**Four-axis delta picking robot for packing lines**

**Who needs it**
- Packers of light, dry goods who pick from a moving belt and set each piece down turned to the right angle. People can't hold this pace for a whole shift.

**What it must do**
- Cover a work zone 800 mm across and 150 mm high.
- Carry 3 kg, and withstand 4 g with it.
- With 1 kg: 25 mm up, 300 mm across, 25 mm down and back in 0.5 s, two shifts a day.
- Turn the tool 360° each way at 3,000°/s, with 3 Nm steady and 7 Nm peak.
- Repeat a position within ±0.1 mm.
- Hold its arms and load when power fails.

**Where it fits**
- Under a frame with a 670 mm opening and six M12 bolts on a 712 mm circle, in three pairs; the bolts of a pair stand 24° apart.
- The tool flange works between 750 and 1,150 mm below the frame's underside.
- Moving parts stay inside a 1,100 mm circle, as robots hang side by side.
- Mass at most 75 kg.
- Grippers fit ISO 9409-1-25-4-M4.
- A separate cabinet supplies 200 V and 2,450 W for the drives.

**Surroundings**
- Dry indoor hall, no hosing down.
- No grease on the goods, and no cables flexing above them.

**Service**
- Worn joints of the arms and the tool drive are changed from below, on the frame, in 30 minutes, without losing the zero positions.

**Business**
- 120 robots a year.
- Works cost up to €9,000 without the cabinet.
- We are a small machine builder. Tooling for the whole robot may cost €25,000, and nothing may need fitting by hand at assembly.

The designer's answer:

**What a pick asks of the shoulders**

The payload at 4 g pulls with 3 × 4 × 9.81 = 118 N. I estimate 1.5 kg for the platform and its share of rods and shaft, so the force to plan for is 4.5 × 39.2 = 176 N. The worst place is the lower edge of the work zone. Opposite an arm, that arm's rod pair carries about 2.1 times the horizontal force, 370 N, along a line 199 mm from the shoulder axis: 74 Nm. Some 30° further round the edge it is about 77 Nm. Weight and the inertia of arm and rotor bring this to about 95 Nm. I ask for 120 Nm peak.

The fast pick moves 300 mm in 0.25 s. As a cosine motion it peaks at π² × 0.3 / (2 × 0.25²) = 24 m/s². With 1 kg on the tool, the same edge needs about 38 Nm, so 40 Nm rated will do.

**Reaching the far edge of the belt**

The shoulders stand 180 mm from the centre and the middles of the platform's ball pairs 66 mm. The upper arm is 260 mm and the forearm 720 mm. At the far lower edge the platform joint is 909 mm from the shoulder, which an upper arm of 180 mm could not reach. One of 350 mm would bring the elbow within about 5 mm of the neighbour's circle. A 600 mm forearm would skew 42° sideways at the edge, as asin(400/600); 720 mm needs 34°.

The platform's balls work 600 to 750 mm below the shoulders. That takes the shoulders from 27° up to 87° down, inside their range of 32° and 88°. The program's sample cycle lifts the balls higher, to 545 mm, with the shoulders up to 31° up.

**Turning the tool without a cable over the goods**

A servo on the platform would be the short way, but a 200 W one weighs about 1.3 kg, nearly half the payload, and trails a cable. I put it at the centre of the base and send its torque down a telescopic shaft: universal joint, 10 mm ball spline, 22 mm carbon tube, universal joint. The two inner yokes lie in one plane, so their speed errors cancel.

The shaft must span 577 mm between joint centres at the top middle and 830 mm at the lower edge. Its buffers stand at 510 and 854 mm. The joints lean up to 35° and allow 45°. The servo's 0.64 Nm through 5:1 gives 3.2 Nm, and its 3,000 rpm gives 3,600°/s. A double-row angular contact bearing carries the spindle.

**A drive that fits behind the arm**

The frame's bolt heads need their seats clear from a radius of 339 mm outward, so the body stays inside that. This leaves about 150 mm for a drive on the shoulder axis. A catalogue gearhead alone takes 100 to 125 mm, and a housed servo with brake will not fit behind it. A right-angle gearbox would turn the motor upright, but adds another mesh with play.

So I build the motor onto the reducer. A frameless 750 W motor has its pinion on the rotor shaft and drives a two-stage 21:1 planetary set. From output face to cap this is 149 mm, with about 3.5 mm left to the cover at the tightest corner. The motor's 2.4 Nm gives 50 Nm before losses, and 3,000 rpm gives 857°/s. The reducer may carry 130 Nm, and the arm hangs on its crossed roller bearing. Three such motors and the tool servo make 2,450 W.

The 2.5 Nm brake holds 52 Nm at the arm, against about 13 Nm of weight at the worst edge. Lip seals at both ends of the reducer and O-rings at its joints keep the grease in.

**Rods that come off before they break**

Each forearm is a pair of carbon tubes, 14 mm outside and 12 mm inside, 37 g each; aluminium of that size would weigh 64 g. The ends turn on 14 mm stainless balls in dry acetal liners. Two springs pull each pair together. Captive ball joints would survive a crash only by bending something; these let go under a blow from the side.

They must not let go at work. Each spring is stretched by 8 mm at 12.1 N/mm, 97 N. I estimate 450 N in the worst rod. At 34° of skew the ball presses 80 N into its cup against 504 N along the rod, which is 9° inside the rim of the half-ball seat.

**Castings, because 120 a year pays for patterns only**

Base and covers are sand-cast in A356. Milling the base from solid would start with about 135 kg of stock for an 18 kg part, which the cost aim rules out; die-casting tools would exceed the tooling budget. In iron the base would weigh 48 kg and break the mass limit. Sand casting asks for draft, rounded corners and machined seats.

Drive brackets and upper arms bear too much reversing stress for a casting. They are milled from 7075, each from about 5 kg of stock, with tapered cutters for their leaning flanks.

Apart from the wire springs, the smaller metal parts are turned or milled from bar. Lid and connector panel are laser-cut. The hub caps and the covers' plugs are turned acetal, as a mould would not pay.

**Nothing fitted by hand**

The base's seats for all four drives and for the zeroing gauges are cut in one set-up. Each bracket stands on two dowels, one in a round hole and one in a slot 7 mm long, so the hole distance need not be exact. Where a pilot and a dowel enter a bought flange together, the pilot is 0.08 mm small.

Each motor is built first, then joined to its reducer and bracket, and the drive is bolted under the base. The rotation drive, wiring, covers and lid follow. Arms, telescopic shaft, platform and rods come last, from below.

All cables stay inside the base and its covers. Power runs straight from the connector panel to the motors. Encoder and brake leads meet on one junction board.

**Changing worn joints from below**

The upper universal joint hangs on a 33 mm flange, which comes down through a 36 mm bore after four M4 screws. A dowel keeps the tool's zero. Liners are jacked out of their sockets with an M6 screw. The covers are split in three, so one drive can be reached by itself.

**Check against the brief**

- Work zone: met, with 1° left at the shoulders and 24 mm in the shaft. At the lower edge opposite an arm, its elbow balls turn 71° from the drawn pose, of 75° allowed.
- Payload at 4 g: drive torque met, about 95 of 120 Nm. Strength is to be tested. I estimate 59 MPa at the arm's root and 56 MPa at the bracket's gusset, reversing. A casting stands about 60 MPa, which would leave no margin; the milled 7075 stands about 150 MPa, 2.5 times the stress, and keeps the arm light. This is the weakest spot; if it breaks, arm and load fall.
- Pick in 0.5 s: to be tested; the torque suffices on paper. There is no fan, so two-shift heat is to be tested too, and the drive derates when hot.
- Tool: turn and speed met. The drive gives 3.2 Nm before losses, so the steady 3 Nm is to be tested, as are the 7 Nm peak and the wear of the plain universal joints at 35°.
- Repeatability: missed on paper. At the far lower edge 176 N asks 74 Nm of one shoulder, a lever of 0.42 m, so reducer play of 3 arcmin would move the tool 0.37 mm whenever the load reverses; ±0.1 mm allows 0.2 mm. The reducers therefore have 1 arcmin at most. Even that makes 0.12 mm, and the other two shoulders can add about 0.1 mm. So the controller ends each move downward: braking then adds to the weight, and a loaded shoulder doesn't reverse. But at the edge towards an arm the other two shoulders carry almost no weight, and about halfway out opposite an arm the load on its shoulder changes sign. There they can float in their play; how to hold them to one side is to be worked out. The reducers cost more, and the tool's error is to be tested.
- Holding at power failure: met, 52 against 13 Nm.
- Frame: met; the lid is 664 mm across in the 670 mm opening, and the ears have six 14 mm holes on 712 mm, 24° apart in each pair.
- Flange height: met, 857 to 1,007 mm below the frame, of 750 to 1,150 mm.
- Moving circle: met, about 984 of 1,100 mm.
- Mass: about 65 kg estimated, to be weighed.
- Gripper flange: met, four M4 on a 25 mm circle round a 16 mm pilot.
- Supply: 200 V met. The motors' rated outputs alone add up to 2,450 W, so at full load losses would push the draw over the supply. The controller caps it at 2,450 W; the pick is to be tested under that cap.
- No flexing cables above the goods: met. Grease tightness: to be tested at the reducers. The greased ball spline turns above the goods with a 2 mm gap round it in its jacket; it needs a seal or bellows, which the model lacks.
- Joint change in 30 minutes, with the zeros kept: to be tested.
- Cost and tooling: not costed; both sums must be drawn up against €9,000 and €25,000 before release. Sand castings, bar parts and bought gear sets serve them; the milled arms and brackets cost more than castings.
- No hand fitting: dowels, slots and pilots are laid out for it. To be tested between output ring and arm, where pilot and dowel enter together with only 0.03 mm of play.

The shoulders have no hard stops, which is a miss; software limits them. If it fails, an arm can hit people or the next robot, so each must get fixed stops just beyond its range and the pose for its zeroing gauge. That pose and the blow they take are to be worked out. Even between stops the three arms together can throw the platform out of its circle, so the robot runs only behind a guard that keeps people out. When the guard is opened, its switch opens the cabinet's stop circuit, which cuts the drives and sets the brakes. The liners run dry and will wear; how long they last at two shifts a day isn't known, and a wear test must settle it before release.

The model that follows has neither the stops, nor a cure for the floating shoulders, nor a seal or bellows for the ball spline. Next:

1. Shoulder stops, before release.
2. Play in shoulders that carry no weight, before release.
3. A seal or bellows for the ball spline, before release.

design.py (build123d, millimetres) builds the pieces and their assembly, and ends with product, the parts list, where each made piece names the folder of its shop programs. Its other words: bodies: what moves as one, the first standing still; joins: how the copies of a body hold; joints: a tree, each at 0 in the pose drawn; stops: copies that meet at the end of a range; loops: pins that close a linkage; couples: gears, screws, belts and cables; springs: their two ends; cables: drawn only; order: each copy with the way it comes from, and how far; show: about six seconds of the product at work; stands: false if it is held, hung or bolted down; mounted: what a wall, door or bench holds; carries: the load of its use; yearly: how many are made in a year; spec: the ratings, loads, sizes and flows of such a product; drives: what moves each axis; tools: tool points with their payload. Part 1 of 4:

FILE: design.py
"""Four-axis delta picking robot, 800 mm work diameter, hung by its ears under a frame with an opening of 670 for the lid.

Heights count from the shoulder axes. In a sector's frame x runs out along its arm and y into the lobe that
drives it. A drive's pieces are drawn along z, which is that y; there x points inward and y up.
"""

import functools
import math

from build123d import *


# ---------------------------------------------------------------- linkage
SHOULDER_R, UPPER_ARM, FOREARM, PLATFORM_R = 180, 260, 720, 66
PAIR = 86  # between the two balls of a pair
ARM_ANGLES = (90, 210, 330)  # axes 1, 2 and 3
SECTORS = (0, 120, 240)
SHOULDER_RANGE, TOOL_RANGE = (-32, 88), (-360, 360)  # down is positive
SHOULDER_RATIO, TOOL_RATIO, PAYLOAD = 21, 5, 3
ROD_LEAN = math.degrees(math.asin((SHOULDER_R + UPPER_ARM - PLATFORM_R) / FOREARM))
DROP = FOREARM * math.cos(math.radians(ROD_LEAN))  # from the shoulders to the platform's balls

# ---------------------------------------------------------------- shop habits
DRAFT = 1.0
LEAN = math.tan(math.radians(DRAFT))
EDGE = 0.5  # lead-in on bores and spigots, and the break on edges that a hand meets
SLIP, TIGHT = 0.03, 0.01  # off a pilot, onto a bearing journal
PITCH = {3: 0.5, 4: 0.7, 5: 0.8, 6: 1.0, 8: 1.25, 10: 1.5, 12: 1.5}
CORE = {3: 2.5, 4: 3.3, 5: 4.2, 6: 5.0, 8: 6.8, 10: 8.5, 12: 10.5}
CLEAR = {3: 3.4, 4: 4.5, 5: 5.5, 6: 6.6, 8: 9.0, 10: 11.0, 12: 14.0}
SUNK = 2.24  # ISO 10642 head, in diameters
DOWEL_D, DOWEL_DEPTH = 6, 7.5
DOWELLED_SLIP = 0.08  # off a pilot that enters a bought flange together with a dowel: it takes up the scatter of their distance
SHEET = 3.04
BARB, BARB_GROOVE, TAB_GAP = 0.3, 2, 9.525  # barbed tabs on the plastic caps: pushed on with 60 N, prised off with 180
PRY_W, PRY_DEPTH = 6.35, 1.2  # a groove under each cap's rim takes a screwdriver and lets liquid out


def polar(r, angle):
    return (r * math.cos(math.radians(angle)), r * math.sin(math.radians(angle)))


def circle_of(count, across, first=0):
    return [polar(across / 2, first + 360 * k / count) for k in range(count)]


def thrice(points):
    """The same places in all three sectors."""
    return [tuple(Vector(p).rotate(Axis.Z, a))[:2] for a in SECTORS for p in points]


def corners(x, y):
    return [(-x, -y), (x, -y), (x, y), (-x, y)]


# ---------------------------------------------------------------- base
FLOOR_Z, FLOOR, TOP_Z, BASE_WALL = 112, 8, 225, 10
FLOOR_TOP = FLOOR_Z + FLOOR
SEAT_Z, SEAT_D = FLOOR_TOP - 1.6, {6: 12, 8: 16}  # spot faces under the screw heads
BAND_R, BAND_TOP_R, BAND_TOP_Z, RIM_R, RIM_Z = 316, 319, 184, 332, 207
EAR_R, EAR_Z, EAR_ANGLE, EAR_TIP, EAR_ROOT = 375, 209, 30, 16.3, 19.8
EAR_HOLES = thrice([polar(356, EAR_ANGLE + side * 12) for side in (-1, 1)])  # for M12 bolts
EAR_SEAT_D, EAR_SEAT = 34, 3
BASE_ROUND, INNER_ROUND, FLARE_ROUND = 3, 2, 6
SLOT_HALF, SLOT_CREASE, SLOT_FLARE = 52, 243, 8  # the arm's slot opens by this angle beyond the crease
SLOT_FOOT, SLOT_HEAD, SLOT_MOUTH = 186, 254, 305
# The zeroing gauge is screwed and pinned to a milled seat in each slot, and the ground balls of the elbow are laid against it
GAUGE_X, GAUGE_W, GAUGE_L, GAUGE_Z = 289, 48, 36, 210
GAUGE_CORNER = 7  # left by the cutter
GAUGE_SCREWS, GAUGE_PIN, GAUGE_DEPTH = thrice([(GAUGE_X, -14), (GAUGE_X, 14)]), 4, 8
RIB, RIB_Z, RIB_ANGLES, RING_R = 7, 160, (0, 72), 70
COLUMN_R, COLUMN_D, EYE_DEPTH = 140, 26, 20
COLUMNS = thrice([(COLUMN_R, 0)])
LID_R, LID_SCREWS, LID_DEPTH = 332, thrice([polar(326, a) for a in (18, 46, 74, 102)]), 10
GASKET, GASKET_W, GROOVE, GROOVE_W = 3, 6, 2, 7  # closed-cell foam, squeezed by a third when the lid lies on the rim
GROOVE_R, GROOVE_X, GROOVE_Y, EYE_SEAL_D = 317.5, 298, 65.5, 18
CABLE_WAY, CABLE_WAY_SIZE = (168, 160), (84, 46, 20)
PANEL_ANGLE, PANEL_Z, PANEL_SEAT = 45, 161, 284
PANEL_GASKET, SPACER_L, SPACER_D = 4.5, 3, 7  # closed-cell foam, squeezed by a third when the panel lies on its spacers
RECESS, WINDOW, PANEL = (134, 85, 8), (114, 58, 10), (129, 80, 6)  # width, height, corner
PANEL_SCREWS = corners(57, 34)
PORTS, PORT_D, PORT_SCREW = [(-33.9, 11.3), (-11.3, -11.3), (11.3, 11.3), (33.9, -11.3)], 26, 17.5
BUTTON, BUTTON_D, INLET, INLET_SIZE = (-43, -20), 12, (43, 20), (18, 11)
BOSS_D, BOSS_Z, BOSS_DEPTH = 12, 128, 9
BOARD_AT, BOARD_SIZE, BOARD_T = (228, 88), (100, 66), 1.6  # radius and angle
BOARD_HOLES = corners(BOARD_SIZE[0] / 2 - 5, BOARD_SIZE[1] / 2 - 5)
BOARD_KEEP_OUT = BOSS_D + 3  # round each hole the board's underside has no copper but the screens'
BATTERY_AT, BATTERY_HOLES = (228, 210), [(-35, 0), (35, 0)]
EARTHS, LID_STUD = [polar(280, 24), polar(280, 144), polar(262, 66)], polar(215, 180)  # for the supply, the lid and the panel
PANEL_STUD = (11.3, -21.5)  # flush and black
TIE_COLUMN_D, TIE_CABLE_D = 27.6, 7  # long cables are tied to the inner side of a column
TIE_X = COLUMN_R - (TIE_COLUMN_D + TIE_CABLE_D) / 2

# ---------------------------------------------------------------- cover
COVER_WALL, COVER_TOP, COVER_ROUND = 4.5, 111, 6
SEAM_ANGLE, SEAM_END, SEAM = -10, 165, 0.4  # three like covers meet between the lobes, so that each drive is reached by itself
COVER_R, CHAMFER_Z, BOTTOM_R, BOTTOM_Z = 307, -29, 256, -80
LOBE_INNER_R, LOBE_TIP_R, LOBE_WALL, LOBE_END = 145, 66, 55, 75
STEP_Z, CENTRE_Z, CENTRE_R, CENTRE_SLOPE = 49, 19, 108, 0.46
HUB_HOLE_D, NOSE_D = 128, 42
VENT_X, VENT_Z, VENT_SIZE = 175, 103, (60, 7)
STEP_SCREWS, STEP_RECESS_D = thrice([polar(160, 85)]), 20
DRAINS, LOBE_SCREWS = thrice([polar(225, 30)]), thrice([polar(225, 60)])
RECESS_DEPTH, RECESS_FLOOR = 9, 5
PLUG_D, PLUG_HEAD, PLUG_SEAT_D, PLUG_SHANK, PLUG_BORE, PLUG_BARB, PLUG_TABS = 32, 3, 22, 8, 19.5, 5, 4
CENTRE_SCREWS = circle_of(6, 64, 30)
POST_D, POST_THREAD = 16, 14
SHORT_POST, LONG_POST = (FLOOR_Z - z - RECESS_DEPTH - RECESS_FLOOR for z in (STEP_Z, BOTTOM_Z))

# ---------------------------------------------------------------- shoulder drive, along its axis
# The reducer is a build-on planetary set of size 90: it has no motor adapter, clamp hub or input bearing, and its sun pinion sits on the rotor shaft
OUTPUT_Z, OUTPUT_D, OUTPUT_PILOT = 60, 63, 31.5
HUB_DOWEL, *HUB_SCREWS = circle_of(8, 50, 90)  # ISO 9409-1-50-7-M6
REDUCER_PILOT, REDUCER_Z, REDUCER_FLANGE_D, REDUCER_FLANGE = 90, 80, 118, 7
REDUCER_SCREWS = circle_of(8, 109, 22.5)
BRACKET_BOSS_D, BRACKET_BOSS_Z, BRACKET_Z, BRACKET_BACK, BRACKET_R = 98, 62, 68, 78, 63
SEAL_D, SEAL_Z, SEAL_W, SEAL_LIP_D = 80, 64, 7, 72
FOOT, FOOT_END, GUSSET, GUSSET_FOOT = 14, 130, 7, 32  # the gussets run down beside the reducer's flange, which stiffens the plate at their toes
FOOT_SCREWS, FOOT_DOWELS = [(x, z) for x in (-42, 42) for z in (90, 118)], [(-20, 104), (20, 104)]
FOOT_SLOT = (DOWEL_D + 1, DOWEL_D + 0.02)  # the first dowel locates the bracket; the second stands in a slot that points at the first, and only squares it
MOTOR_Z, MOTOR_FLANGE, MOTOR_SQUARE, MOTOR_PILOT, MOTOR_D = 122, 8, 92, 50, 90
MOTOR_SCREWS, MOTOR_PILOT_L = circle_of(4, 104, 45), 4
STATOR_D, STATOR_BORE, STACK_Z, STACK = 76, 46, 134, 30
STATOR_BOND = 0.06  # filled with heat-conducting class H epoxy, cured at 120 C, so that the housing bears on it up to that heat
STATOR_PIN, STATOR_GROOVE = (4, 8), 2  # a spring pin in a groove of the stack clocks the leads, earths the iron and bears the peak torque alone (190 N)
WINDING, WINDING_D, AIR, AIR_ROUND = 6, 70, 3, 2  # the end turns keep this much air to all metal, ahead of them and round them
ROTOR_D, ROTOR_BORE = 45, 26
MOTOR_BEARING = (15, 17.9, 24, 5)  # 6802-2RS: bore, inner ring, outside, width
LIP_D, WAVE_WASHER = 20, 1  # the washer takes up the tolerances behind the rear bearing
FRONT_FACE_Z, REAR_FACE_Z = STACK_Z - WINDING - AIR, STACK_Z + STACK + WINDING + AIR
FRONT_BEARING_Z, REAR_BEARING_Z = FRONT_FACE_Z, REAR_FACE_Z - MOTOR_BEARING[3]
BEARING_HUB_D, FRONT_HUB_Z, WINDING_ROOM_D = 32, FRONT_BEARING_Z + MOTOR_BEARING[3], WINDING_D + 2 * AIR_ROUND  # both bearings sit in hubs inside the end turns
# A lip seal in the motor's nose and an O-ring in its flange keep the reducer's grease in
INPUT_SEAL_D, INPUT_SEAL_W, NOSE_LIP_D, SEAL_TRACK_D = 22, 5, 18, MOTOR_BEARING[0] - SLIP  # the front bearing passes over the track without touching it
INPUT_SEAL_Z = FRONT_BEARING_Z - INPUT_SEAL_W - 0.5
O_RING_BORE, O_RING_CORD, O_RING_GROOVE_W, O_RING_DEPTH = 78, 1.5, 2.5, 1.15  # squeezed by 23%
REDUCER_O_RING_BORE = 94  # a second one in the bracket's pad, between pilot and screws, shuts the grease room behind the output's lip seal
SHAFT_END_D, SHAFT_FRONT_Z, KEY, KEY_Z = 12, 103, (4, 4, 10), (110, 185)
KEY_DEPTH = 2.5  # DIN 6885
PINION_D, PINION_Z, PINION_TIGHT = 30, 117, 0.03  # pressed against a shoulder, it holds 30 Nm without its key
BRAKE_Z, BRAKE_D, BRAKE_L, BRAKE_SEAT, BRAKE_SCREWS = 178, 56, 16, 11, circle_of(3, 48, 30)
ENCODER_Z, ENCODER_D, ENCODER_L, ENCODER_SEAT, ENCODER_BORE = BRAKE_Z + BRAKE_L, 38, 10, 6, 8
ENCODER_SCREWS, ENCODER_PILOT, PILOT_DEPTH = circle_of(2, 30), 22, 1.5  # the end shield centres the brake, and the brake the encoder
DISC_Z, DISC_L, DISC_END, DISC_THREAD = ENCODER_Z + 0.5, 7, 1, 8  # a screw clamps the code disc against a shoulder of the shaft
TAIL_Z = DISC_Z + DISC_L - DISC_END - 0.3
SHIELD_Z, BELL_D, BELL_FLOOR_Z, BELL_Z = REAR_FACE_Z + 3, 74, BRAKE_Z + PILOT_DEPTH, 195  # the end shield is a bell round the brake
SHIELD_SCREWS, SHIELD_SEAT_Z, SCALLOP, SHIELD_THREAD = circle_of(4, 83, 45), 182, 6.35, 8
CAP_WALL, CAP_D, CAP_END, CAP_SPIGOT, CAP_SCREWS, CAP_THREAD = 3, 72, 209, 2, circle_of(3, 82, 30), 8
SOCKET_Z, SOCKET_SEAT, SOCKET_SEAT_D, SOCKET_THREAD, SIGNAL_ANGLE, POWER_ANGLE, PLUG_REACH = 186, 44, 19, 7, 70, 110, 32
LEAD_R, LEAD_ANGLE, LEAD_HOLE_D, EARTH_ANGLE = 32.5, 290, 7, 15
LEAD_HOLE, MOTOR_EARTH = polar(LEAD_R, LEAD_ANGLE), polar(LEAD_R, EARTH_ANGLE)
# The phases meet in a latching wire-to-wire pair of Micro-Fit 3.0 size, 25 long when mated, which lies on edge in a niche of the bell
PHASE_PITCH, PHASE_W, PHASE_T, PHASE_PLUG_L, PHASE_SOCKET_L, PHASE_NOSE = 3, 10, 5.3, 14, 17, (2.8, 8.6, 6)
LATCH_W, LATCH_T, LATCH_GAP, CATCH, CATCH_Z = 3.4, 1, 1, 0.8, 1.5
NICHE_ANGLE, NICHE_X, NICHE_SIZE = 187, 37.5, (12, 38, 3.5)
BRAKE_PLUG, ENCODER_PLUG = (4, 6, 3, 4), (5, 9, 3, 4)  # length, width, depth in the socket, height over it
BRAKE_PLUG_R, ENCODER_PLUG_ANGLE = 23.5, 130

# ---------------------------------------------------------------- upper arm
HUB_D, HUB_FRONT, HUB_FLANGE_D, HUB_FLANGE_Y, HUB_BACK = 70, -13, 80, 40, 48
# Behind the cap's recess the hub is solid, so that the blade's root stands on it; each screw has a counterbore to DIN 974
HUB_BORE, HUB_FLOOR, HUB_PILOT, HUB_PILOT_DEPTH = 62, -1, 40, 4
HUB_SEAT, HUB_SEAT_D = 11, 11
RING_D, HUB_CAP = 81, 6
HUB_CAP_SKIRT, HUB_CAP_BORE, HUB_CAP_BARB, HUB_CAP_TABS = 11, 59.5, 8, 8
BLADE, BLADE_ROUND, BLADE_ROOT = 23, 3, 2
BLADE_BACK, BLADE_BELLY = [(4, 33), (110, 38), (UPPER_ARM - 1, 9)], [(UPPER_ARM - 1, -9), (215, -7), (4, -24)]
POCKET_BACK, POCKET_BELLY, POCKET_R = [(53, 23.5), (125, 23.5), (238, 4.5)], (57, -11), 58  # its wide end curves round the hub
POCKET_WEB, POCKET_CORNER, POCKET_TIP = 13, 4, 3.5
POCKET_BREAK = 1  # cut level, so the blade's draft leaves a third of it along the back
ELBOW_D, ELBOW_W, ELBOW_BREAK, CROSSBAR_D = 22, 28, 0.3, 14
CROSSBAR_BOND, CROSSBAR_PIN = 0.04, (3, 20)  # the bright crossbar is bonded and pinned in the arm's eye

# ---------------------------------------------------------------- ball joints and forearms
BALL_D, NECK_D, NECK_END, COLLAR_D, COLLAR_Z, STUD_REACH, STUD_THREAD, STUD_FLATS = 14, 7, 9, 14, 12, 16, 12, 12
BAR_HALF, STUD_DEPTH, STUD_RELIEF = PAIR / 2 - STUD_REACH, 15, 6.4
CUP_D, CUP_MOUTH, SHANK_D, SHANK_END, SPIGOT = 26, 1, 16, 68, 20
RELIEF, RELIEF_ROUND = (14, 36), 6.35  # where the flat of the cup runs out on the shank
# The seat is a full half ball with a straight land beyond it, so a rod's pull or push (450 N with 3 kg at 4 g) can't cam it off; at 34 degrees of
# skew the load still lies 9 degrees inside the equator. It has no undercut: a pair is spread 8 to go on, and a blow from the side knocks it off
LINER_D, LINER_DEPTH, BALL_PLAY = 18, 8, 0.1  # pressing it in takes up that play
LINER_HOLE, LINER_BOSS_D, LINER_BOSS_DEPTH = 5, 9.5, 11  # an M6 screw in the hole jacks a worn liner out by its thick floor
TUBE_D, TUBE_BORE, BOND = 14, 12, 0.1
PIVOT, PIVOT_D, PIVOT_SEAT, PIVOT_SEAT_D, PIVOT_SHOULDER = 50, 5, 7.4, 6, 6
FORK_W, FORK_GAP, FORK_H, FORK_BACK, FORK_ROUND = 26.4, 16.4, 16, 24.5, 8
FORK_THROAT, FORK_WEB, BUSH_D = 13, 17, 7  # a web joins the legs; each leg turns on a plastic bush
TONGUE, TONGUE_ROOT, HOOK_HOLE, HOOK_X = (5, 5.6, 3.6), 1.6, 2.8, 18  # length, width, thickness
# Patented wire EN 10270-1 DH, 1940 MPa; 12.1 N/mm, 97 N as fitted. Spread over a ball it pulls 187 N: 1270 MPa in the hooks and 670 in the coils, of 1450 and 870 allowed
SPRING_D, SPRING_WIRE, SPRING_COILS, SPRING_FREE = 14, 2.2, 12, 42  # to the middle of the wire in its hooks
SPRING_L = PAIR - 2 * HOOK_X
SLEEVE_D, SLEEVE_BORE, SLEEVE_L = 15.5, SPRING_D, SPRING_L  # rubber, stretched over the spring and rolled back to hook it

# ---------------------------------------------------------------- rotation drive
CARRIER_D, CARRIER_BORE, CARRIER_FLANGE_D, CARRIER_FLANGE, CARRIER_PILOT, CARRIER_HOLE = 96, 88, 124, 10, 94, 36
CARRIER_SCREWS, CARRIER_Z, CENTRE_THREAD = circle_of(4, 110, 45), CENTRE_Z + COVER_WALL, 9
GEARHEAD_Z, GEARHEAD_D, GEARHEAD_PILOT, GEARHEAD_SEAT_Z, GEARHEAD_SEAT_D, GEARHEAD_SCREWS = 40, 60, 40, 29, 9.5, circle_of(4, 52, 45)
SERVO_Z, SERVO_L, SERVO_FLANGE, SERVO_PILOT, SERVO_SHAFT, SERVO_SCREWS = 104, 108, 7, 50, 14, circle_of(4, 70, 45)
SERVO_SOCKETS, SERVO_LEAD_ROOM = (176, 198), (44, 168, 206)  # the servo comes with its sockets wired
CLAMP_ANGLE, CLAMP_Z, CLAMP_HOLE = 90, 94, 10  # a key reaches the gearhead's clamp hub through the carrier

# ---------------------------------------------------------------- telescopic shaft; heights from the platform's balls
JOINT_D, JOINT_BORE, JOINT_HALF, JOINT_DEPTH, JOINT_PIN_Z, JOINT_PIN_D = 16, 10, 26, 14, 19, 3  # DIN 808, 10 x 16 x 52
JOINT_BLOCK, TRUNNION_D = 9, 3.5
SET_SCREW_L, SET_SCREW_Z, SET_SCREW_ANGLES = 3, 16, (45, 135)  # two M4 in each yoke clamp its stub, so that the pin bears no reversing load
UPPER_JOINT_Z, LOWER_JOINT_Z = 6, 29  # the upper one from the shoulders
# The upper joint is pinned to a flange, and comes down with it through the carrier's nose after four screws; covers and arms stay on, and a dowel keeps the zero
JOINT_FLANGE_D, JOINT_FLANGE_T, JOINT_FLANGE_Z, JOINT_FLANGE_THREAD = 33, 4, UPPER_JOINT_Z + JOINT_HALF, 8  # on the gearhead's ISO 9409-1-25-4-M4 face
GEARHEAD_OUTPUT_Z = JOINT_FLANGE_Z + JOINT_FLANGE_T
SPLINE_L, SPLINE_NUT_D, SPLINE_NUT_L = 442, 19, 30
JACKET_D, JACKET_BAND_D, JACKET_L, JACKET_LIP, JACKET_HOLE = 24, 25, 50, 2, 14
NUT_KEY, NUT_KEY_X, JACKET_KEYWAY = (3, 3, 10), SPLINE_NUT_D / 2 - 1.8, 10.9  # DIN 6885
SHAFT_TUBE_D, SHAFT_TUBE_BORE, SHAFT_TUBE_L = 22, 18, 407
TUBE_VENT_D, TUBE_VENT_Z, TUBE_VENT_ANGLE = 3, 30, 15
TUBE_FOOT_D, TUBE_FOOT_L, TUBE_FOOT_DEPTH, TUBE_FOOT_TAPER, TUBE_FOOT_TOP_D = 28, 32, 25, 7, 24
GUIDE_PIN_D, GUIDE_PIN_L, GUIDE_THREAD = 6, 10, 9.5  # ISO 7379 6 x 10, M5
GUIDE_D, GUIDE_BORE, GUIDE_L = SHAFT_TUBE_BORE - 0.3, GUIDE_PIN_D + 0.1, GUIDE_PIN_L - 0.15
UPPER_BUFFER, LOWER_BUFFER = (20, 12), (15, 40)  # diameter and length; the lower one stops a falling payload (11 J) in 17 mm with 1.3 kN

# ---------------------------------------------------------------- platform; heights from its balls
PLATE, BAR_ROUND, WAIST_R = 15, 6, 44
LIGHTENING, LIGHTENING_X, LIGHTENING_DEPTH = (20, 40, 5), 45, 9
TOOL_BEARING_Z, NIP = -22, 0.3  # the outer ring stands so far out of its seat, and the retainer clamps it even when it is 0.12 narrow
TOOL_HUB_D, TOOL_HUB_Z, TOOL_HUB_ROUND, RETAINER, RETAINER_SCREWS, RETAINER_THREAD = 52, TOOL_BEARING_Z + NIP, 3.048, 3, circle_of(3, 42, 60), 7
HUB_HOLE_ANGLES, HUB_HOLE_Z, HUB_HOLE_DEPTH = [a + side * 8 for a in (15, 105) for side in (-1, 1)], -13, 5  # M3, for the clips of a tool's hose
TOOL_BEARING = (15, 21.5, 35, 15.9)  # 3202: its two rows at 30 degrees act 21 apart and take the payload's tilt
NUT_ROOM_D, NUT_Z, ABUTMENT_D, JOURNAL_L, NUT_D = 30, TOOL_BEARING_Z + TOOL_BEARING[3], 20, 13.5, 12
ZERO_HOLE, ZERO_HOLE_D = (-36, 0), 4  # a bar on the flange is pinned here to zero axis 4
FLANGE_D, FLANGE_Z, FLANGE_T, FLANGE_PILOT, FLANGE_PILOT_DEPTH = 31.5, -32, 6, 16, 4  # ISO 9409-1-25-4-M4
FLANGE_SCREWS, FLANGE_PIN, FLANGE_PIN_D = circle_of(4, 25, 45), (12.5, 0), 4
HEIGHT = DROP - FLANGE_Z  # of the shoulders over the tool flange

UP, DOWN = (Align.CENTER, Align.CENTER, Align.MIN), (Align.CENTER, Align.CENTER, Align.MAX)


# ================================================================ features
def section(*points):
    """Half the section of a round piece, through (diameter, z); a third number chamfers that corner."""
    with BuildSketch(Plane.XZ) as sketch:
        Polygon(*[(p[0] / 2, p[1]) for p in points], align=None)
        for d, z, size in (p for p in points if len(p) == 3):
            chamfer(sketch.vertices().sort_by_distance((d / 2, z, 0))[0], size)
    return sketch.sketch


def shifted(points, by):
    """An open line of points, moved to its left."""
    ways = [(Vector(b) - Vector(a)).normalized() for a, b in zip(points, points[1:])]
    left = [Vector(-w.Y, w.X) for w in ways]
    moved = [Vector(p) + (a + b) * (by / (1 + a.dot(b))) for p, a, b in zip(points, [left[0], *left], [*left, left[-1]])]
    return [(p.X, p.Y) for p in moved]


def turned(points):
    """A body of revolution through (radius, z)."""
    with BuildPart() as body:
        revolve(section(*[(2 * r, z) for r, z in points]), Axis.Z)
    return body.part


def drafted(outline, z0, z1, angle, true_at):
    """A prism on a sketch or a polygon, true to size at one height; a positive angle narrows it upward."""
    with BuildPart() as body:
        with BuildSketch(Plane.XY.offset(z0)):
            add(outline) if isinstance(outline, Sketch) else Polygon(*outline, align=None)
        extrude(amount=z1 - z0, dir=(0, 0, 1))
        draft([f for f in body.faces() if abs(f.normal_at().Z) < 0.5], Plane.XY.offset(true_at), angle)
    return body.part


def creases(shape, below=math.inf, hollow=None):
    """The edges under a height at which two faces meet at an angle: all, or only the hollow or the proud ones."""
    normals = {}
    for face in shape.faces():
        for edge in face.edges():
            normals.setdefault(edge, []).append(face.normal_at(edge @ 0.5))
    sharp = [(e, n[0] - n[1]) for e, n in normals.items() if len(n) == 2 and e.center().Z < below and n[0].get_angle(n[1]) > 3]
    return [e for e, aside in sharp if hollow is None or shape.is_inside(e @ 0.5 + aside.normalized() * 0.2) == hollow]


def in_sectors(shape):
    return [shape.rotate(Axis.Z, a) for a in SECTORS]


def on(z, points, facing=1):
    """Places on a level face that looks up (1) or down (-1)."""
    return Locations(*[Location((*p, z), (0 if facing > 0 else 180, 0, 0)) for p in points])


def bore(d, depth):
    """A flat-bottomed hole into the face at the current places."""
    Cylinder(d / 2, depth, align=DOWN, mode=Mode.SUBTRACT)


def drilled(d, depth):
    """A blind hole that ends in the drill's point."""
    add(turned([(0, 0), (d / 2, 0), (d / 2, -depth), (0, -depth - d / 2 * math.tan(math.radians(20)))]), mode=Mode.SUBTRACT)


def tapped(d, depth):
    """A blind thread, with its core hole two pitches deeper."""
    bore(d, depth)
    drilled(CORE[d], depth + 2 * PITCH[d])


def lead_in(d, size=EDGE):
    Cone(d / 2 - 0.1, d / 2 + size, size + 0.1, align=DOWN, mode=Mode.SUBTRACT)


def dowel_hole():
    """Reamed and blind, so that the dowel is shut in."""
    bore(DOWEL_D, DOWEL_DEPTH)
    drilled(DOWEL_D - 0.2, DOWEL_DEPTH + 1)
    lead_in(DOWEL_D)


def countersunk(d, depth):
    bore(CLEAR[d], depth)
    Cone(CLEAR[d] / 2, SUNK * d / 2, (SUNK * d - CLEAR[d]) / 2, align=DOWN, mode=Mode.SUBTRACT)


def barb(d, z):
    """Points of a section, upward: a ring barb that leads in toward +z and lets go over 45 degrees."""
    return [(d, z - BARB), (d + 2 * BARB, z), (d, z + 4 * BARB)]


def barb_groove(d, depth):
    """In a bore, for a barb whose crest lies so deep."""
    with Locations((0, 0, BARB - depth)):
        bore(d + 2 * BARB + 0.3, BARB_GROOVE)


def tabs(count):
    """Cuts right across a skirt that stands on z = 0, and the pry groove through two of the gaps."""
    with PolarLocations(0, count // 2, angular_range=180):
        Box(100, TAB_GAP, 20, align=UP, mode=Mode.SUBTRACT)
    Box(100, PRY_W, 2 * PRY_DEPTH, mode=Mode.SUBTRACT)


def disc(d, z0, z1, mode=Mode.ADD):
    with Locations((0, 0, z0)):
        Cylinder(d / 2, z1 - z0, align=UP, mode=mode)


def hexagon(flats, z0, z1, mode=Mode.ADD):
    add(Pos(0, 0, z0) * Solid.extrude(Face(Wire.make_polygon(circle_of(6, flats / math.cos(math.pi / 6)))), (0, 0, z1 - z0)), mode=mode)


def across(d, z, length=60):
    """A hole along x, right through."""
    with Locations(Location((0, 0, z), (0, 90, 0))):
        Cylinder(d / 2, length, mode=Mode.SUBTRACT)


def radial(angle, r, z):
    """A place on the side of a round piece, with z pointing out."""
    return Rot(0, 0, angle) * Pos(r, 0, z) * Rot(0, 90, 0)


# ================================================================ base and covers
PANEL_PLANE = Plane((*polar(PANEL_SEAT, PANEL_ANGLE), PANEL_Z), polar(1, PANEL_ANGLE + 90), polar(1, PANEL_ANGLE))
BOARD_PLACE, BATTERY_PLACE = (Rot(0, 0, a) * Pos(r, 0, BOSS_Z) for r, a in (BOARD_AT, BATTERY_AT))
SMALL_BOSSES = [tuple((place * Pos(*p)).position)[:2] for place, holes in ((BOARD_PLACE, BOARD_HOLES), (BATTERY_PLACE, BATTERY_HOLES)) for p in holes]
BRACKET_SCREWS, BRACKET_DOWELS = (thrice([(SHOULDER_R - x, z) for x, z in places]) for places in (FOOT_SCREWS, FOOT_DOWELS))


def slot_outline(half, start):
    """An arm's slot from above: parallel, then flared."""
    side = [(x, half + max(x - SLOT_CREASE, 0) * math.tan(math.radians(SLOT_FLARE))) for x in (400, SLOT_CREASE, start) if x >= start]
    return [*side, *((x, -y) for x, y in side[::-1])]


def arm_slot(grow, top):
    """The room that an arm swings up into, with its slanted back."""
    slope = (SLOT_HEAD - SLOT_FOOT) / (RIM_Z - FLOOR_Z)
    back = shifted([(SLOT_FOOT + slope * (z - FLOOR_Z), z) for z in (FLOOR_Z - 20, top + 20)], grow)
    with BuildPart() as room:
        with BuildSketch(Plane.XZ):
            Polygon(*back, (420, top + 20), (420, FLOOR_Z - 20), align=None)
        extrude(amount=100, both=True)
        add(drafted(slot_outline(SLOT_HALF + grow, 100), FLOOR_Z - 10, top, DRAFT, FLOOR_Z), mode=Mode.INTERSECT)
    return room.part


def ear_outline():
    with BuildSketch() as ear:
        with BuildLine():
            Polyline(polar(EAR_R, EAR_ANGLE - EAR_TIP), polar(BAND_R, EAR_ANGLE - EAR_ROOT), polar(BAND_R - 40, EAR_ANGLE),
                     polar(BAND_R, EAR_ANGLE + EAR_ROOT), polar(EAR_R, EAR_ANGLE + EAR_TIP))
            RadiusArc(polar(EAR_R, EAR_ANGLE + EAR_TIP), polar(EAR_R, EAR_ANGLE - EAR_TIP), EAR_R)
        make_face()
    return ear.sketch


def gauge_seat():
    """It runs out through the slot's mouth."""
    with BuildSketch() as seat:
        with Locations((GAUGE_X + 10, 0)):
            RectangleRounded(GAUGE_L + 20, GAUGE_W, GAUGE_CORNER)
    return seat.sketch


def base_outside(top):
    """The tub as one solid: band, flared rim, ears, and the three slots."""
    with BuildPart() as ear:
        add(drafted(ear_outline(), EAR_Z, top, -DRAFT, EAR_Z))
        fillet(creases(ear.part, top - 1), BASE_ROUND)
    with BuildPart() as tub:
        with BuildSketch(Plane.XZ) as half:
            Polygon((0, FLOOR_Z), (BAND_R, FLOOR_Z), (BAND_TOP_R, BAND_TOP_Z), (RIM_R, RIM_Z), (RIM_R + (top - RIM_Z) * LEAN, top), (0, top), align=None)
            fillet(half.vertices().filter_by_position(Axis.Y, BAND_TOP_Z, RIM_Z), FLARE_ROUND)
        revolve(axis=Axis.Z)
        add(in_sectors(arm_slot(0, RIM_Z)), mode=Mode.SUBTRACT)
        add(in_sectors(drafted(slot_outline(SLOT_HALF, SLOT_MOUTH), RIM_Z - 20, top + 1, DRAFT, FLOOR_Z)), mode=Mode.SUBTRACT)
        fillet(creases(tub.part, top - 1), BASE_ROUND)
        add(in_sectors(ear.part))
        fillet(creases(tub.part, top - 1), BASE_ROUND)
    return tub.part


def base_room(top, boss_z):
    """The inside of the tub, with its ribs, columns and bosses."""
    inner = BAND_R - BASE_WALL
    with BuildPart() as room:
        add(turned([(0, FLOOR_TOP), (inner, FLOOR_TOP), (inner + 2 * LEAN * (top - FLOOR_TOP), top), (0, top)]))
        fillet(room.edges().sort_by(Axis.Z)[0], 5)
        add(in_sectors(arm_slot(BASE_WALL, top + 1)), mode=Mode.SUBTRACT)
        half = RECESS[0] / 2 + BASE_WALL
        behind_panel = [(PANEL_SEAT - BASE_WALL, -half), (340, -half), (340, half), (PANEL_SEAT - BASE_WALL, half)]
        add(drafted(behind_panel, FLOOR_Z, top + 1, DRAFT, TOP_Z).rotate(Axis.Z, PANEL_ANGLE), mode=Mode.SUBTRACT)
        rise = (RIB_Z - FLOOR_Z) * LEAN
        add(turned([(RING_R - RIB / 2 - rise, FLOOR_Z), (RING_R + RIB / 2 + rise, FLOOR_Z), (RING_R + RIB / 2, RIB_Z), (RING_R - RIB / 2, RIB_Z)]), mode=Mode.SUBTRACT)
        rib = drafted([(RING_R, -RIB / 2), (BAND_R, -RIB / 2), (BAND_R, RIB / 2), (RING_R, RIB / 2)], FLOOR_Z, RIB_Z, DRAFT, RIB_Z)
        add([r for a in RIB_ANGLES for r in in_sectors(rib.rotate(Axis.Z, a))], mode=Mode.SUBTRACT)
        with on(FLOOR_Z, COLUMNS):
            Cone(COLUMN_D / 2 + (top + 1 - FLOOR_Z) * LEAN, COLUMN_D / 2, top + 1 - FLOOR_Z, align=UP, mode=Mode.SUBTRACT)
        with on(FLOOR_Z, [*SMALL_BOSSES, *BRACKET_DOWELS, *EARTHS]):
            Cone(BOSS_D / 2 + 1, BOSS_D / 2, boss_z - FLOOR_Z, align=UP, mode=Mode.SUBTRACT)
        fillet(creases(room.part, top - 1, hollow=False), INNER_ROUND)
    return room.part


def cable_ways(z0, z1):
    """Over each motor's plugs"""
    with BuildSketch() as way:
        with Locations(CABLE_WAY):
            RectangleRounded(*CABLE_WAY_SIZE)
    return in_sectors(drafted(way.sketch, z0, z1, -2 * DRAFT, FLOOR_Z))


def recessed(tub):
    """With the recess in its band, and the window behind the panel."""
    with BuildPart() as base:
        add(tub)
        with BuildSketch(PANEL_PLANE):
            RectangleRounded(*RECESS)
        extrude(amount=60, mode=Mode.SUBTRACT)
        middle = PANEL_PLANE.origin
        fillet([e for e in creases(base.part, RIM_Z) if (e.center() - middle).length < RECESS[0]], INNER_ROUND)
        with BuildSketch(PANEL_PLANE):
            RectangleRounded(*WINDOW)
        extrude(amount=-BASE_WALL - 4, mode=Mode.SUBTRACT)
    return base.part


def set_back(r, x, y, corner):
    """Round, and set back over each slot."""
    with BuildSketch() as outline:
        Circle(r)
        with PolarLocations(x, 3):
            Rectangle(80, 2 * y, align=(Align.MIN, Align.CENTER), mode=Mode.SUBTRACT)
        fillet([v for v in outline.vertices() if len([e for e in outline.edges() if v in e.vertices()]) == 2], corner)
    return outline.sketch


def gasket_line():
    """The middle of the lid's gasket, inside all its screws."""
    return set_back(GROOVE_R, GROOVE_X, GROOVE_Y, 4)


def gasket_band(width):
    return offset(gasket_line(), width / 2, mode=Mode.PRIVATE) - offset(gasket_line(), -width / 2, mode=Mode.PRIVATE)


def make_base():
    with BuildPart() as base:
        add(recessed(base_outside(TOP_Z)))
        chamfer(base.faces().sort_by(Axis.Z)[-1].edges(), EDGE)
        add([base_room(TOP_Z + 10, BOSS_Z), *cable_ways(FLOOR_Z - 1, FLOOR_TOP + 1)], mode=Mode.SUBTRACT)
        for seat in in_sectors(Plane.XY.offset(GAUGE_Z) * gauge_seat()):
            extrude(seat, RIM_Z - GAUGE_Z - 1, mode=Mode.SUBTRACT)
        with on(GAUGE_Z, GAUGE_SCREWS, -1):
            tapped(5, GAUGE_DEPTH)
        with on(GAUGE_Z, thrice([(GAUGE_X, 0)]), -1):
            bore(GAUGE_PIN, GAUGE_DEPTH)
            drilled(GAUGE_PIN - 0.2, GAUGE_DEPTH + 1)
        with on(EAR_Z, EAR_HOLES, -1):
            bore(CLEAR[12], TOP_Z - EAR_Z)
            bore(EAR_SEAT_D, EAR_SEAT)
            lead_in(EAR_SEAT_D)
        with on(TOP_Z, EAR_HOLES):
            lead_in(CLEAR[12])
        with on(EAR_Z + EAR_SEAT, EAR_HOLES, -1):
            lead_in(CLEAR[12])
        with on(TOP_Z, LID_SCREWS):
            tapped(5, LID_DEPTH)
        with on(TOP_Z, COLUMNS):
            tapped(10, EYE_DEPTH)
            bore(EYE_SEAL_D + 1, GROOVE)
        extrude(Plane.XY.offset(TOP_Z) * gasket_band(GROOVE_W), -GROOVE, mode=Mode.SUBTRACT)
        with on(BOSS_Z, SMALL_BOSSES):
            tapped(3, BOSS_DEPTH)
        with on(BOSS_Z, EARTHS):
            tapped(5, BOSS_DEPTH)
        with on(FLOOR_Z, [(0, 0)], -1):
            bore(CARRIER_PILOT, FLOOR)
            lead_in(CARRIER_PILOT)
        with on(FLOOR_Z, BRACKET_DOWELS, -1):
            dowel_hole()
        for size, places in ((8, BRACKET_SCREWS), (6, [*CARRIER_SCREWS, *STEP_SCREWS, *LOBE_SCREWS])):
            with on(FLOOR_TOP, places):
                bore(CLEAR[size], FLOOR)
                bore(SEAT_D[size], FLOOR_TOP - SEAT_Z)
        with Locations(*[PANEL_PLANE.location * Pos(*p) for p in PANEL_SCREWS]):
            bore(4, BASE_WALL + 4)
    return base.part


def cover_body(inset, radius):
    """All three covers as one solid, or the room in them: three lobes under a tray, round a middle cone."""
    high = COVER_TOP + 20
    profile = shifted([(0, CENTRE_Z), (LOBE_TIP_R, CENTRE_Z), (LOBE_INNER_R, BOTTOM_Z), (BOTTOM_R, BOTTOM_Z), (COVER_R, CHAMFER_Z),
                       (COVER_R + (high - CHAMFER_Z) * LEAN, high)], inset)
    cone = shifted([(0, CENTRE_Z), (CENTRE_R, CENTRE_Z), (CENTRE_R + CENTRE_SLOPE * (high + 10 - CENTRE_Z), high + 10)], inset)
    slot = slot_outline(LOBE_WALL, 60)
    tip = (LOBE_WALL / math.tan(math.radians(LOBE_END)), LOBE_WALL)
    lobe = [polar(600, 45), polar(420, LOBE_END), tip, slot[1], slot[0]]
    with BuildPart() as gaps:
        disc(800, BOTTOM_Z - 20, STEP_Z + inset)
        add(in_sectors(drafted(shifted([lobe[-1], *lobe, lobe[0]], inset)[1:-1], BOTTOM_Z - 30, high, -DRAFT, 0)), mode=Mode.SUBTRACT)
        add(in_sectors(drafted(shifted(slot, -inset), STEP_Z + inset, high + 5, DRAFT, 0)))
        add(turned([*cone, (0, high + 15)]), mode=Mode.SUBTRACT)
    with BuildPart() as body:
        add(turned([*profile[:-1], (profile[-1][0], high), (0, high)]))
        add(gaps.part, mode=Mode.SUBTRACT)
        seams = [e for f in body.faces() for e in f.edges()]
        fillet([e for e in body.edges() if e.center().Z < high - 1 and sum(e.is_same(s) for s in seams) == 2], radius)
    return body.part


COVER_RECESSES = ((STEP_Z, STEP_SCREWS[:1], STEP_RECESS_D), (BOTTOM_Z, LOBE_SCREWS[:1], PLUG_SEAT_D))


def cover_room():
    """The inside of the cover, less the bosses round its screw recesses."""
    with BuildPart() as room:
        add(cover_body(COVER_WALL, COVER_ROUND - 2))
        for z, places, d in COVER_RECESSES:
            with on(z, places):
                Cone(d / 2 + COVER_WALL + 1, d / 2 + COVER_WALL, RECESS_DEPTH + RECESS_FLOOR, align=UP, mode=Mode.SUBTRACT)
        fillet([e for e in creases(room.part, COVER_TOP, hollow=False) if e.is_closed and e.length < 200], 3)
    return room.part


def cover_openings():
    """The hole for an arm's hub and the vent over it, through the lobe's flat wall."""
    with BuildPart() as openings:
        with BuildSketch(Plane.XZ.offset(4 - LOBE_WALL)):
            with Locations((SHOULDER_R, 0)):
                Circle(HUB_HOLE_D / 2)
            with Locations((VENT_X, VENT_Z)):
                RectangleRounded(*VENT_SIZE, 2)
        extrude(amount=-COVER_WALL - 8)
    return openings.part


def cover_share(grow):
    """One cover's third, from above: from its own arm's slot to the next."""
    edge = [polar(420, 0), polar(SEAM_END, SEAM_ANGLE), (0, 0), polar(SEAM_END, SEAM_ANGLE + 120), polar(420, 120)]
    return [*shifted(edge, grow), polar(700, 60)][::-1]


def make_cover():
    with BuildPart() as cover:
        add(cover_body(0, COVER_ROUND))
        split(bisect_by=Plane.XY.offset(COVER_TOP), keep=Keep.BOTTOM)
        add(cover_room(), mode=Mode.SUBTRACT)
        with BuildSketch():
            Polygon(*cover_share(-SEAM / 2), align=None)
        extrude(amount=2 * COVER_TOP, both=True, mode=Mode.INTERSECT)
        add(cover_openings(), mode=Mode.SUBTRACT)
        for z, places, d in COVER_RECESSES:
            with on(z, places, -1):
                bore(d, RECESS_DEPTH)
                bore(CLEAR[6], RECESS_DEPTH + RECESS_FLOOR)
        with on(BOTTOM_Z, LOBE_SCREWS[:1], -1):
            barb_groove(PLUG_SEAT_D, PLUG_BARB)
        with on(BOTTOM_Z, DRAINS[:1], -1):  # level with the lobe's floor; its plug catches behind the wall and drains by its gaps and groove
            bore(PLUG_SEAT_D, COVER_WALL)
        with on(CENTRE_Z, [(0, 0)], -1):
            bore(NOSE_D, COVER_WALL)
        with on(CENTRE_Z, CENTRE_SCREWS[:2], -1):
            countersunk(4, COVER_WALL)
    return cover.part


def plug_blank():
    with BuildPart() as plug:
        d = PLUG_SEAT_D + 0.08
        revolve(section((0, -PLUG_HEAD), (PLUG_D, -PLUG_HEAD), (PLUG_D, 0, EDGE), (d, 0), *barb(d, PLUG_BARB), (d, PLUG_SHANK, EDGE), (PLUG_BORE, PLUG_SHANK), (PLUG_BORE, 0), (0, 0)), Axis.Z)
        fillet(plug.edges().filter_by(GeomType.CIRCLE).sort_by(Axis.Z)[0], 2)
    return plug.part


def make_plug():
    with BuildPart() as plug:
        add(plug_blank())
        tabs(PLUG_TABS)
    return plug.part


def post(length):
    with BuildPart() as spacer:
        revolve(section((0, 0), (POST_D, 0, EDGE), (POST_D, length, EDGE), (0, length)), Axis.Z)
        for z, facing in ((0, -1), (length, 1)):
            with on(z, [(0, 0)], facing):
                tapped(6, POST_THREAD)
    return spacer.part


def make_short_post():
    return post(SHORT_POST)


def make_long_post():
    return post(LONG_POST)


def lid_blank():
    with BuildPart() as lid:
        extrude(set_back(LID_R, SLOT_MOUTH - 1, SLOT_HALF + 8, 2), SHEET)
        for size, places in ((5, LID_SCREWS), (10, COLUMNS)):
            with on(SHEET, places):
                bore(CLEAR[size], SHEET)
    return lid.part


def make_lid():
    with BuildPart() as lid:
        add(lid_blank())
        chamfer([e for f in lid.faces().filter_by(Plane.XY) for e in f.outer_wire().edges()], EDGE)
        with on(SHEET, [LID_STUD]):
            bore(5, SHEET)
    return lid.part


def make_lid_gasket():
    with BuildPart() as gasket:
        extrude(gasket_band(GASKET_W), GASKET, dir=(0, 0, 1))
    return gasket.part


def make_eye_seal():
    with BuildPart() as seal:
        disc(EYE_SEAL_D, 0, GASKET)
        disc(CLEAR[10], 0, GASKET, Mode.SUBTRACT)
    return seal.part


PORT_SCREWS = [(x + side * PORT_SCREW, y) for x, y in PORTS for side in (-1, 1)]


def panel_blank():
    with BuildPart() as panel:
        with BuildSketch():
            RectangleRounded(*PANEL)
            for d, places in ((PORT_D, PORTS), (CLEAR[3], PORT_SCREWS), (CLEAR[4], PANEL_SCREWS), (BUTTON_D + 0.2, [BUTTON])):
                with Locations(*places):
                    Circle(d / 2, mode=Mode.SUBTRACT)
            with Locations(INLET):
                SlotOverall(*INLET_SIZE, mode=Mode.SUBTRACT)
        extrude(amount=SHEET)
    return panel.part


def make_panel():
    with BuildPart() as panel:
        add(panel_blank())
        with on(SHEET, [PANEL_STUD]):
            bore(4, SHEET)
    return panel.part


def make_panel_gasket():
    with BuildPart() as gasket:
        with BuildSketch():
            RectangleRounded(*PANEL)
            RectangleRounded(*WINDOW, mode=Mode.SUBTRACT)
            with Locations(*PANEL_SCREWS):
                Circle(SPACER_D / 2, mode=Mode.SUBTRACT)
        extrude(amount=PANEL_GASKET)
    return gasket.part


# The junction board's plugs: axes 1 to 4, the encoder trunk, the 24 V lines, button, battery and service inlet. No two are alike.
BOARD_PLUGS = {"J1": (-26, 20), "J2": (-26, 7), "J3": (-26, -7), "J4": (-26, -20), "J5": (18, 23),
               "J6": (36, 7), "J7": (36, -9), "J8": (-6, 27), "J9": (6, -26)}


def make_junction_board():
    with BuildPart() as board:
        with BuildSketch():
            Rectangle(*BOARD_SIZE)
            with Locations(*BOARD_HOLES):
                Circle(1.6, mode=Mode.SUBTRACT)
        extrude(amount=BOARD_T)
    return board.part


# ================================================================ shoulder drive
def bracket_body(stock):
    """Plate, foot and gussets, with the seal's boss in front and the reducer's pad behind."""
    with BuildSketch() as plate:
        Circle(BRACKET_R)
        Rectangle(2 * BRACKET_R, FLOOR_Z + stock, align=(Align.CENTER, Align.MIN))
    inside = FLOOR_Z - FOOT - 1
    with BuildPart() as between:
        half = BRACKET_R - GUSSET - 2
        add(drafted([(-half, 0), (half, 0), (half, inside), (-half, inside)], BRACKET_BACK, FOOT_END + 5, -DRAFT, BRACKET_BACK))
        fillet(creases(between.part, FOOT_END), 4)
    with BuildPart() as body:
        with BuildSketch(Plane.YZ):
            Polygon((-FLOOR_Z, BRACKET_Z), (FLOOR_Z + 9, BRACKET_Z), (FLOOR_Z + 9, FOOT_END), (inside, FOOT_END), (GUSSET_FOOT, BRACKET_BACK), (-FLOOR_Z, BRACKET_BACK), align=None)
        extrude(amount=BRACKET_R + 1, both=True)
        add(drafted(plate.sketch, BRACKET_Z, FOOT_END, DRAFT, BRACKET_Z), mode=Mode.INTERSECT)
        add(between.part, mode=Mode.SUBTRACT)
        add(turned([(0, BRACKET_BOSS_Z), (BRACKET_BOSS_D / 2, BRACKET_BOSS_Z), (BRACKET_BOSS_D / 2 + 0.3, BRACKET_Z), (0, BRACKET_Z)]))
        fillet(creases(body.part, BRACKET_Z + 1, hollow=True), 2)
        rise = REDUCER_Z + stock - BRACKET_BACK
        with Locations((0, 0, BRACKET_BACK)):
            Cone(BRACKET_R - 1, BRACKET_R - 1 - rise, rise, align=UP)
    return body.part


def on_foot(points):
    return [Location((x, FLOOR_Z, z), (-90, 0, 0)) for x, z in points]

def foot_slot():
    with BuildSketch(on_foot(FOOT_DOWELS)[1]) as slot:
        SlotOverall(*FOOT_SLOT)
    return slot.sketch


def make_drive_bracket():
    with BuildPart() as bracket:
        add(bracket_body(3))
        split(bisect_by=Plane.XZ.offset(-FLOOR_Z), keep=Keep.TOP)
        disc(2 * BRACKET_R, REDUCER_Z, REDUCER_Z + 3, Mode.SUBTRACT)
        with on(REDUCER_Z, [(0, 0)]):
            bore(REDUCER_PILOT, REDUCER_Z - SEAL_Z - SEAL_W)
            lead_in(REDUCER_PILOT)
            bore(SEAL_D, REDUCER_Z - SEAL_Z)
            bore(SEAL_LIP_D, REDUCER_Z - BRACKET_BOSS_Z)
        with on(SEAL_Z + SEAL_W, [(0, 0)]):
            lead_in(SEAL_D)
        with BuildSketch(Plane.XY.offset(REDUCER_Z)):
            Circle(REDUCER_O_RING_BORE / 2 + O_RING_GROOVE_W)
            Circle(REDUCER_O_RING_BORE / 2, mode=Mode.SUBTRACT)
        extrude(amount=-O_RING_DEPTH, mode=Mode.SUBTRACT)
        with on(REDUCER_Z, REDUCER_SCREWS):
            bore(5, REDUCER_Z - BRACKET_Z)
        with Locations(*on_foot(FOOT_SCREWS)):
            bore(8, FOOT + 2)
            lead_in(8)
        with Locations(on_foot(FOOT_DOWELS)[0]):
            dowel_hole()
        extrude(foot_slot(), -DOWEL_DEPTH, mode=Mode.SUBTRACT)
        chamfer(bracket.edges(Select.LAST).group_by(Axis.Y)[-1].filter_by(lambda e: e.distance_to(foot_slot()) < 0.01), EDGE)
    return bracket.part


def square_flange(side, corner_d):
    with BuildSketch() as flange:
        Rectangle(side, side)
        Circle(corner_d / 2, mode=Mode.INTERSECT)
    return flange.sketch


def keyway(z0, z1):
    """In a hub on the shaft's end, DIN 6885."""
    with Locations((0, 0, z0)):
        Box(SHAFT_END_D / 2 + KEY[1] - KEY_DEPTH + 0.3, KEY[0], z1 - z0, align=(Align.MIN, Align.CENTER, Align.MIN), mode=Mode.SUBTRACT)


def make_reducer_case():
    nose, recess = SEAL_Z + SEAL_W + 1, MOTOR_Z - MOTOR_PILOT_L - 0.5
    with BuildPart() as case:
        revolve(section((OUTPUT_D + 0.1, nose), (REDUCER_PILOT - SLIP, nose, EDGE), (REDUCER_PILOT - SLIP, REDUCER_Z), (REDUCER_FLANGE_D, REDUCER_Z),
                        (REDUCER_FLANGE_D, REDUCER_Z + REDUCER_FLANGE), (88, REDUCER_Z + REDUCER_FLANGE), (88, MOTOR_Z), (MOTOR_PILOT, MOTOR_Z, EDGE),
                        (MOTOR_PILOT, recess), (PINION_D + 0.2, recess), (PINION_D + 0.2, 100.1), (78.1, 100.1), (78.1, 75.9), (OUTPUT_D + 0.1, 75.9)), Axis.Z)
        extrude(Pos(0, 0, MOTOR_Z) * (square_flange(MOTOR_SQUARE, REDUCER_FLANGE_D) - Face(Wire.make_circle(40))), -MOTOR_FLANGE)
        with on(REDUCER_Z + REDUCER_FLANGE, REDUCER_SCREWS):
            bore(CLEAR[5], REDUCER_FLANGE)
        with on(MOTOR_Z, MOTOR_SCREWS):
            bore(5, MOTOR_FLANGE)
    return case.part


def make_reducer_output():
    with BuildPart() as output:
        revolve(section((0, OUTPUT_Z + 6), (OUTPUT_PILOT, OUTPUT_Z + 6), (OUTPUT_PILOT, OUTPUT_Z, EDGE), (OUTPUT_D, OUTPUT_Z, 1), (OUTPUT_D, 76), (78, 76), (78, 100), (0, 100)), Axis.Z)
        with on(OUTPUT_Z, HUB_SCREWS, -1):
            bore(6, 14)
        with on(OUTPUT_Z, [HUB_DOWEL], -1):
            bore(DOWEL_D, DOWEL_DEPTH)
    return output.part


def make_reducer_input():
    """The sun pinion, drawn without its teeth"""
    with BuildPart() as sun:
        revolve(section((SHAFT_END_D, 100.2), (PINION_D, 100.2, 1), (PINION_D, 112), (24, 112), (24, PINION_Z), (SHAFT_END_D, PINION_Z, EDGE)), Axis.Z)
        keyway(100, PINION_Z)
    return sun.part


def make_output_seal():
    with BuildPart() as seal:
        revolve(section((OUTPUT_D + 2, 0), (SEAL_D + 0.3, 0, 0.5), (SEAL_D + 0.3, SEAL_W), (SEAL_D - 4, SEAL_W), (SEAL_D - 4, 2), (OUTPUT_D + 5, 2),
                        (OUTPUT_D + 5, SEAL_W - 1), (OUTPUT_D + 2, SEAL_W - 1), (OUTPUT_D - 0.4, SEAL_W - 2.5)), Axis.Z)
    return seal.part


def housing_blank():
    front = MOTOR_Z - MOTOR_PILOT_L
    with BuildPart() as housing:
        revolve(section((NOSE_LIP_D, front), (MOTOR_PILOT - SLIP, front, EDGE), (MOTOR_PILOT - SLIP, MOTOR_Z), (REDUCER_FLANGE_D, MOTOR_Z), (REDUCER_FLANGE_D, MOTOR_Z + MOTOR_FLANGE),
                        (MOTOR_D, MOTOR_Z + MOTOR_FLANGE), (MOTOR_D, SHIELD_Z, EDGE), (STATOR_D, SHIELD_Z, EDGE), (STATOR_D, STACK_Z), (WINDING_ROOM_D, STACK_Z),
                        (WINDING_ROOM_D, FRONT_HUB_Z), (MOTOR_BEARING[2], FRONT_HUB_Z, EDGE), (MOTOR_BEARING[2], FRONT_BEARING_Z), (INPUT_SEAL_D, FRONT_BEARING_Z, 0.3),
                        (INPUT_SEAL_D, INPUT_SEAL_Z), (NOSE_LIP_D, INPUT_SEAL_Z)), Axis.Z)
    return housing.part


STATOR_PIN_SEAT = radial(0, MOTOR_D / 2, STACK_Z + STACK / 2)


def make_motor_housing():
    with BuildPart() as housing:
        add(housing_blank())
        Box(MOTOR_SQUARE, MOTOR_SQUARE, 2 * CAP_END, mode=Mode.INTERSECT)
        for inner, outer, z0, z1 in ((BEARING_HUB_D, WINDING_ROOM_D, FRONT_FACE_Z, FRONT_HUB_Z), (O_RING_BORE, O_RING_BORE + 2 * O_RING_GROOVE_W, MOTOR_Z, MOTOR_Z + O_RING_DEPTH)):
            revolve(section((inner, z0), (outer, z0), (outer, z1), (inner, z1)), Axis.Z, mode=Mode.SUBTRACT)
        with Locations(STATOR_PIN_SEAT):
            bore(STATOR_PIN[0], (MOTOR_D - WINDING_ROOM_D) / 2)
        with on(MOTOR_Z + MOTOR_FLANGE, MOTOR_SCREWS):
            bore(CLEAR[5], MOTOR_FLANGE)
        with on(SHIELD_Z, SHIELD_SCREWS):
            tapped(3, SHIELD_THREAD)
    return housing.part


def make_input_seal():
    """Its lip faces the gears, toward -z."""
    d, outside = SEAL_TRACK_D, INPUT_SEAL_D + 0.2
    with BuildPart() as seal:
        revolve(section((outside, 0, 0.4), (outside, INPUT_SEAL_W), (d + 1.2, INPUT_SEAL_W), (d - 0.3, 1.6), (d + 0.8, 0.8), (d + 2.4, 0.8), (d + 2.4, INPUT_SEAL_W - 1.4),
                        (INPUT_SEAL_D - 2.4, INPUT_SEAL_W - 1.4), (INPUT_SEAL_D - 2.4, 0)), Axis.Z)
    return seal.part


def make_o_ring(inside):
    with BuildPart() as ring:
        Torus((inside + O_RING_CORD) / 2, O_RING_CORD / 2)
    return ring.part


def make_stator():
    z0, z1, iron, eye = STACK_Z, STACK_Z + STACK, STATOR_D - STATOR_BOND, STATOR_BORE + 4
    with BuildPart() as stator:
        revolve(section((STATOR_BORE, z0), (eye, z0), (eye, z0 - WINDING, 2), (WINDING_D, z0 - WINDING, 2), (WINDING_D, z0), (iron, z0), (iron, z1),
                        (WINDING_D, z1), (WINDING_D, z1 + WINDING, 2), (eye, z1 + WINDING, 2), (eye, z1), (STATOR_BORE, z1)), Axis.Z)
        with Locations((STATOR_D / 2, 0, z0)):
            Box(2 * STATOR_GROOVE, STATOR_PIN[0], STACK, align=UP, mode=Mode.SUBTRACT)
    return stator.part


def make_rotor():
    with BuildPart() as rotor:
        revolve(section((ROTOR_BORE, STACK_Z, EDGE), (ROTOR_D, STACK_Z), (ROTOR_D, STACK_Z + STACK), (ROTOR_BORE, STACK_Z + STACK)), Axis.Z)
    return rotor.part


def make_rotor_shaft():
    nose, end, journal, seat, stop, tail = SHAFT_END_D + PINION_TIGHT, SHAFT_END_D - 0.02, MOTOR_BEARING[0] + TIGHT, ROTOR_BORE - 0.05, 17.6, ENCODER_BORE - 0.02
    with BuildPart() as shaft:
        revolve(section((0, SHAFT_FRONT_Z), (nose, SHAFT_FRONT_Z, EDGE), (nose, PINION_Z), (SEAL_TRACK_D, PINION_Z, EDGE), (SEAL_TRACK_D, FRONT_BEARING_Z),
                        (journal, FRONT_BEARING_Z), (journal, FRONT_HUB_Z), (stop, FRONT_HUB_Z), (stop, STACK_Z - 3),
                        (29, STACK_Z - 3), (29, STACK_Z), (seat, STACK_Z), (seat, STACK_Z + STACK + 1, EDGE), (stop, STACK_Z + STACK + 1), (stop, REAR_BEARING_Z),
                        (journal, REAR_BEARING_Z), (journal, BRAKE_Z - 1, EDGE), (end, BRAKE_Z - 1), (end, DISC_Z, EDGE), (tail, DISC_Z), (tail, TAIL_Z, EDGE), (0, TAIL_Z)), Axis.Z)
        with BuildSketch(Plane.YZ.offset(SHAFT_END_D / 2 - KEY_DEPTH)):
            with Locations(*[(0, z) for z in KEY_Z]):
                SlotOverall(KEY[2], KEY[0], rotation=90)
        extrude(amount=KEY[1], mode=Mode.SUBTRACT)
        with on(TAIL_Z, [(0, 0)]):
            tapped(3, DISC_THREAD)
    return shaft.part


def make_key(size):
    width, height, length = size
    with BuildPart() as key:
        with BuildSketch(Plane.YZ):
            SlotOverall(length, width, rotation=90)
        extrude(amount=height)
    return key.part
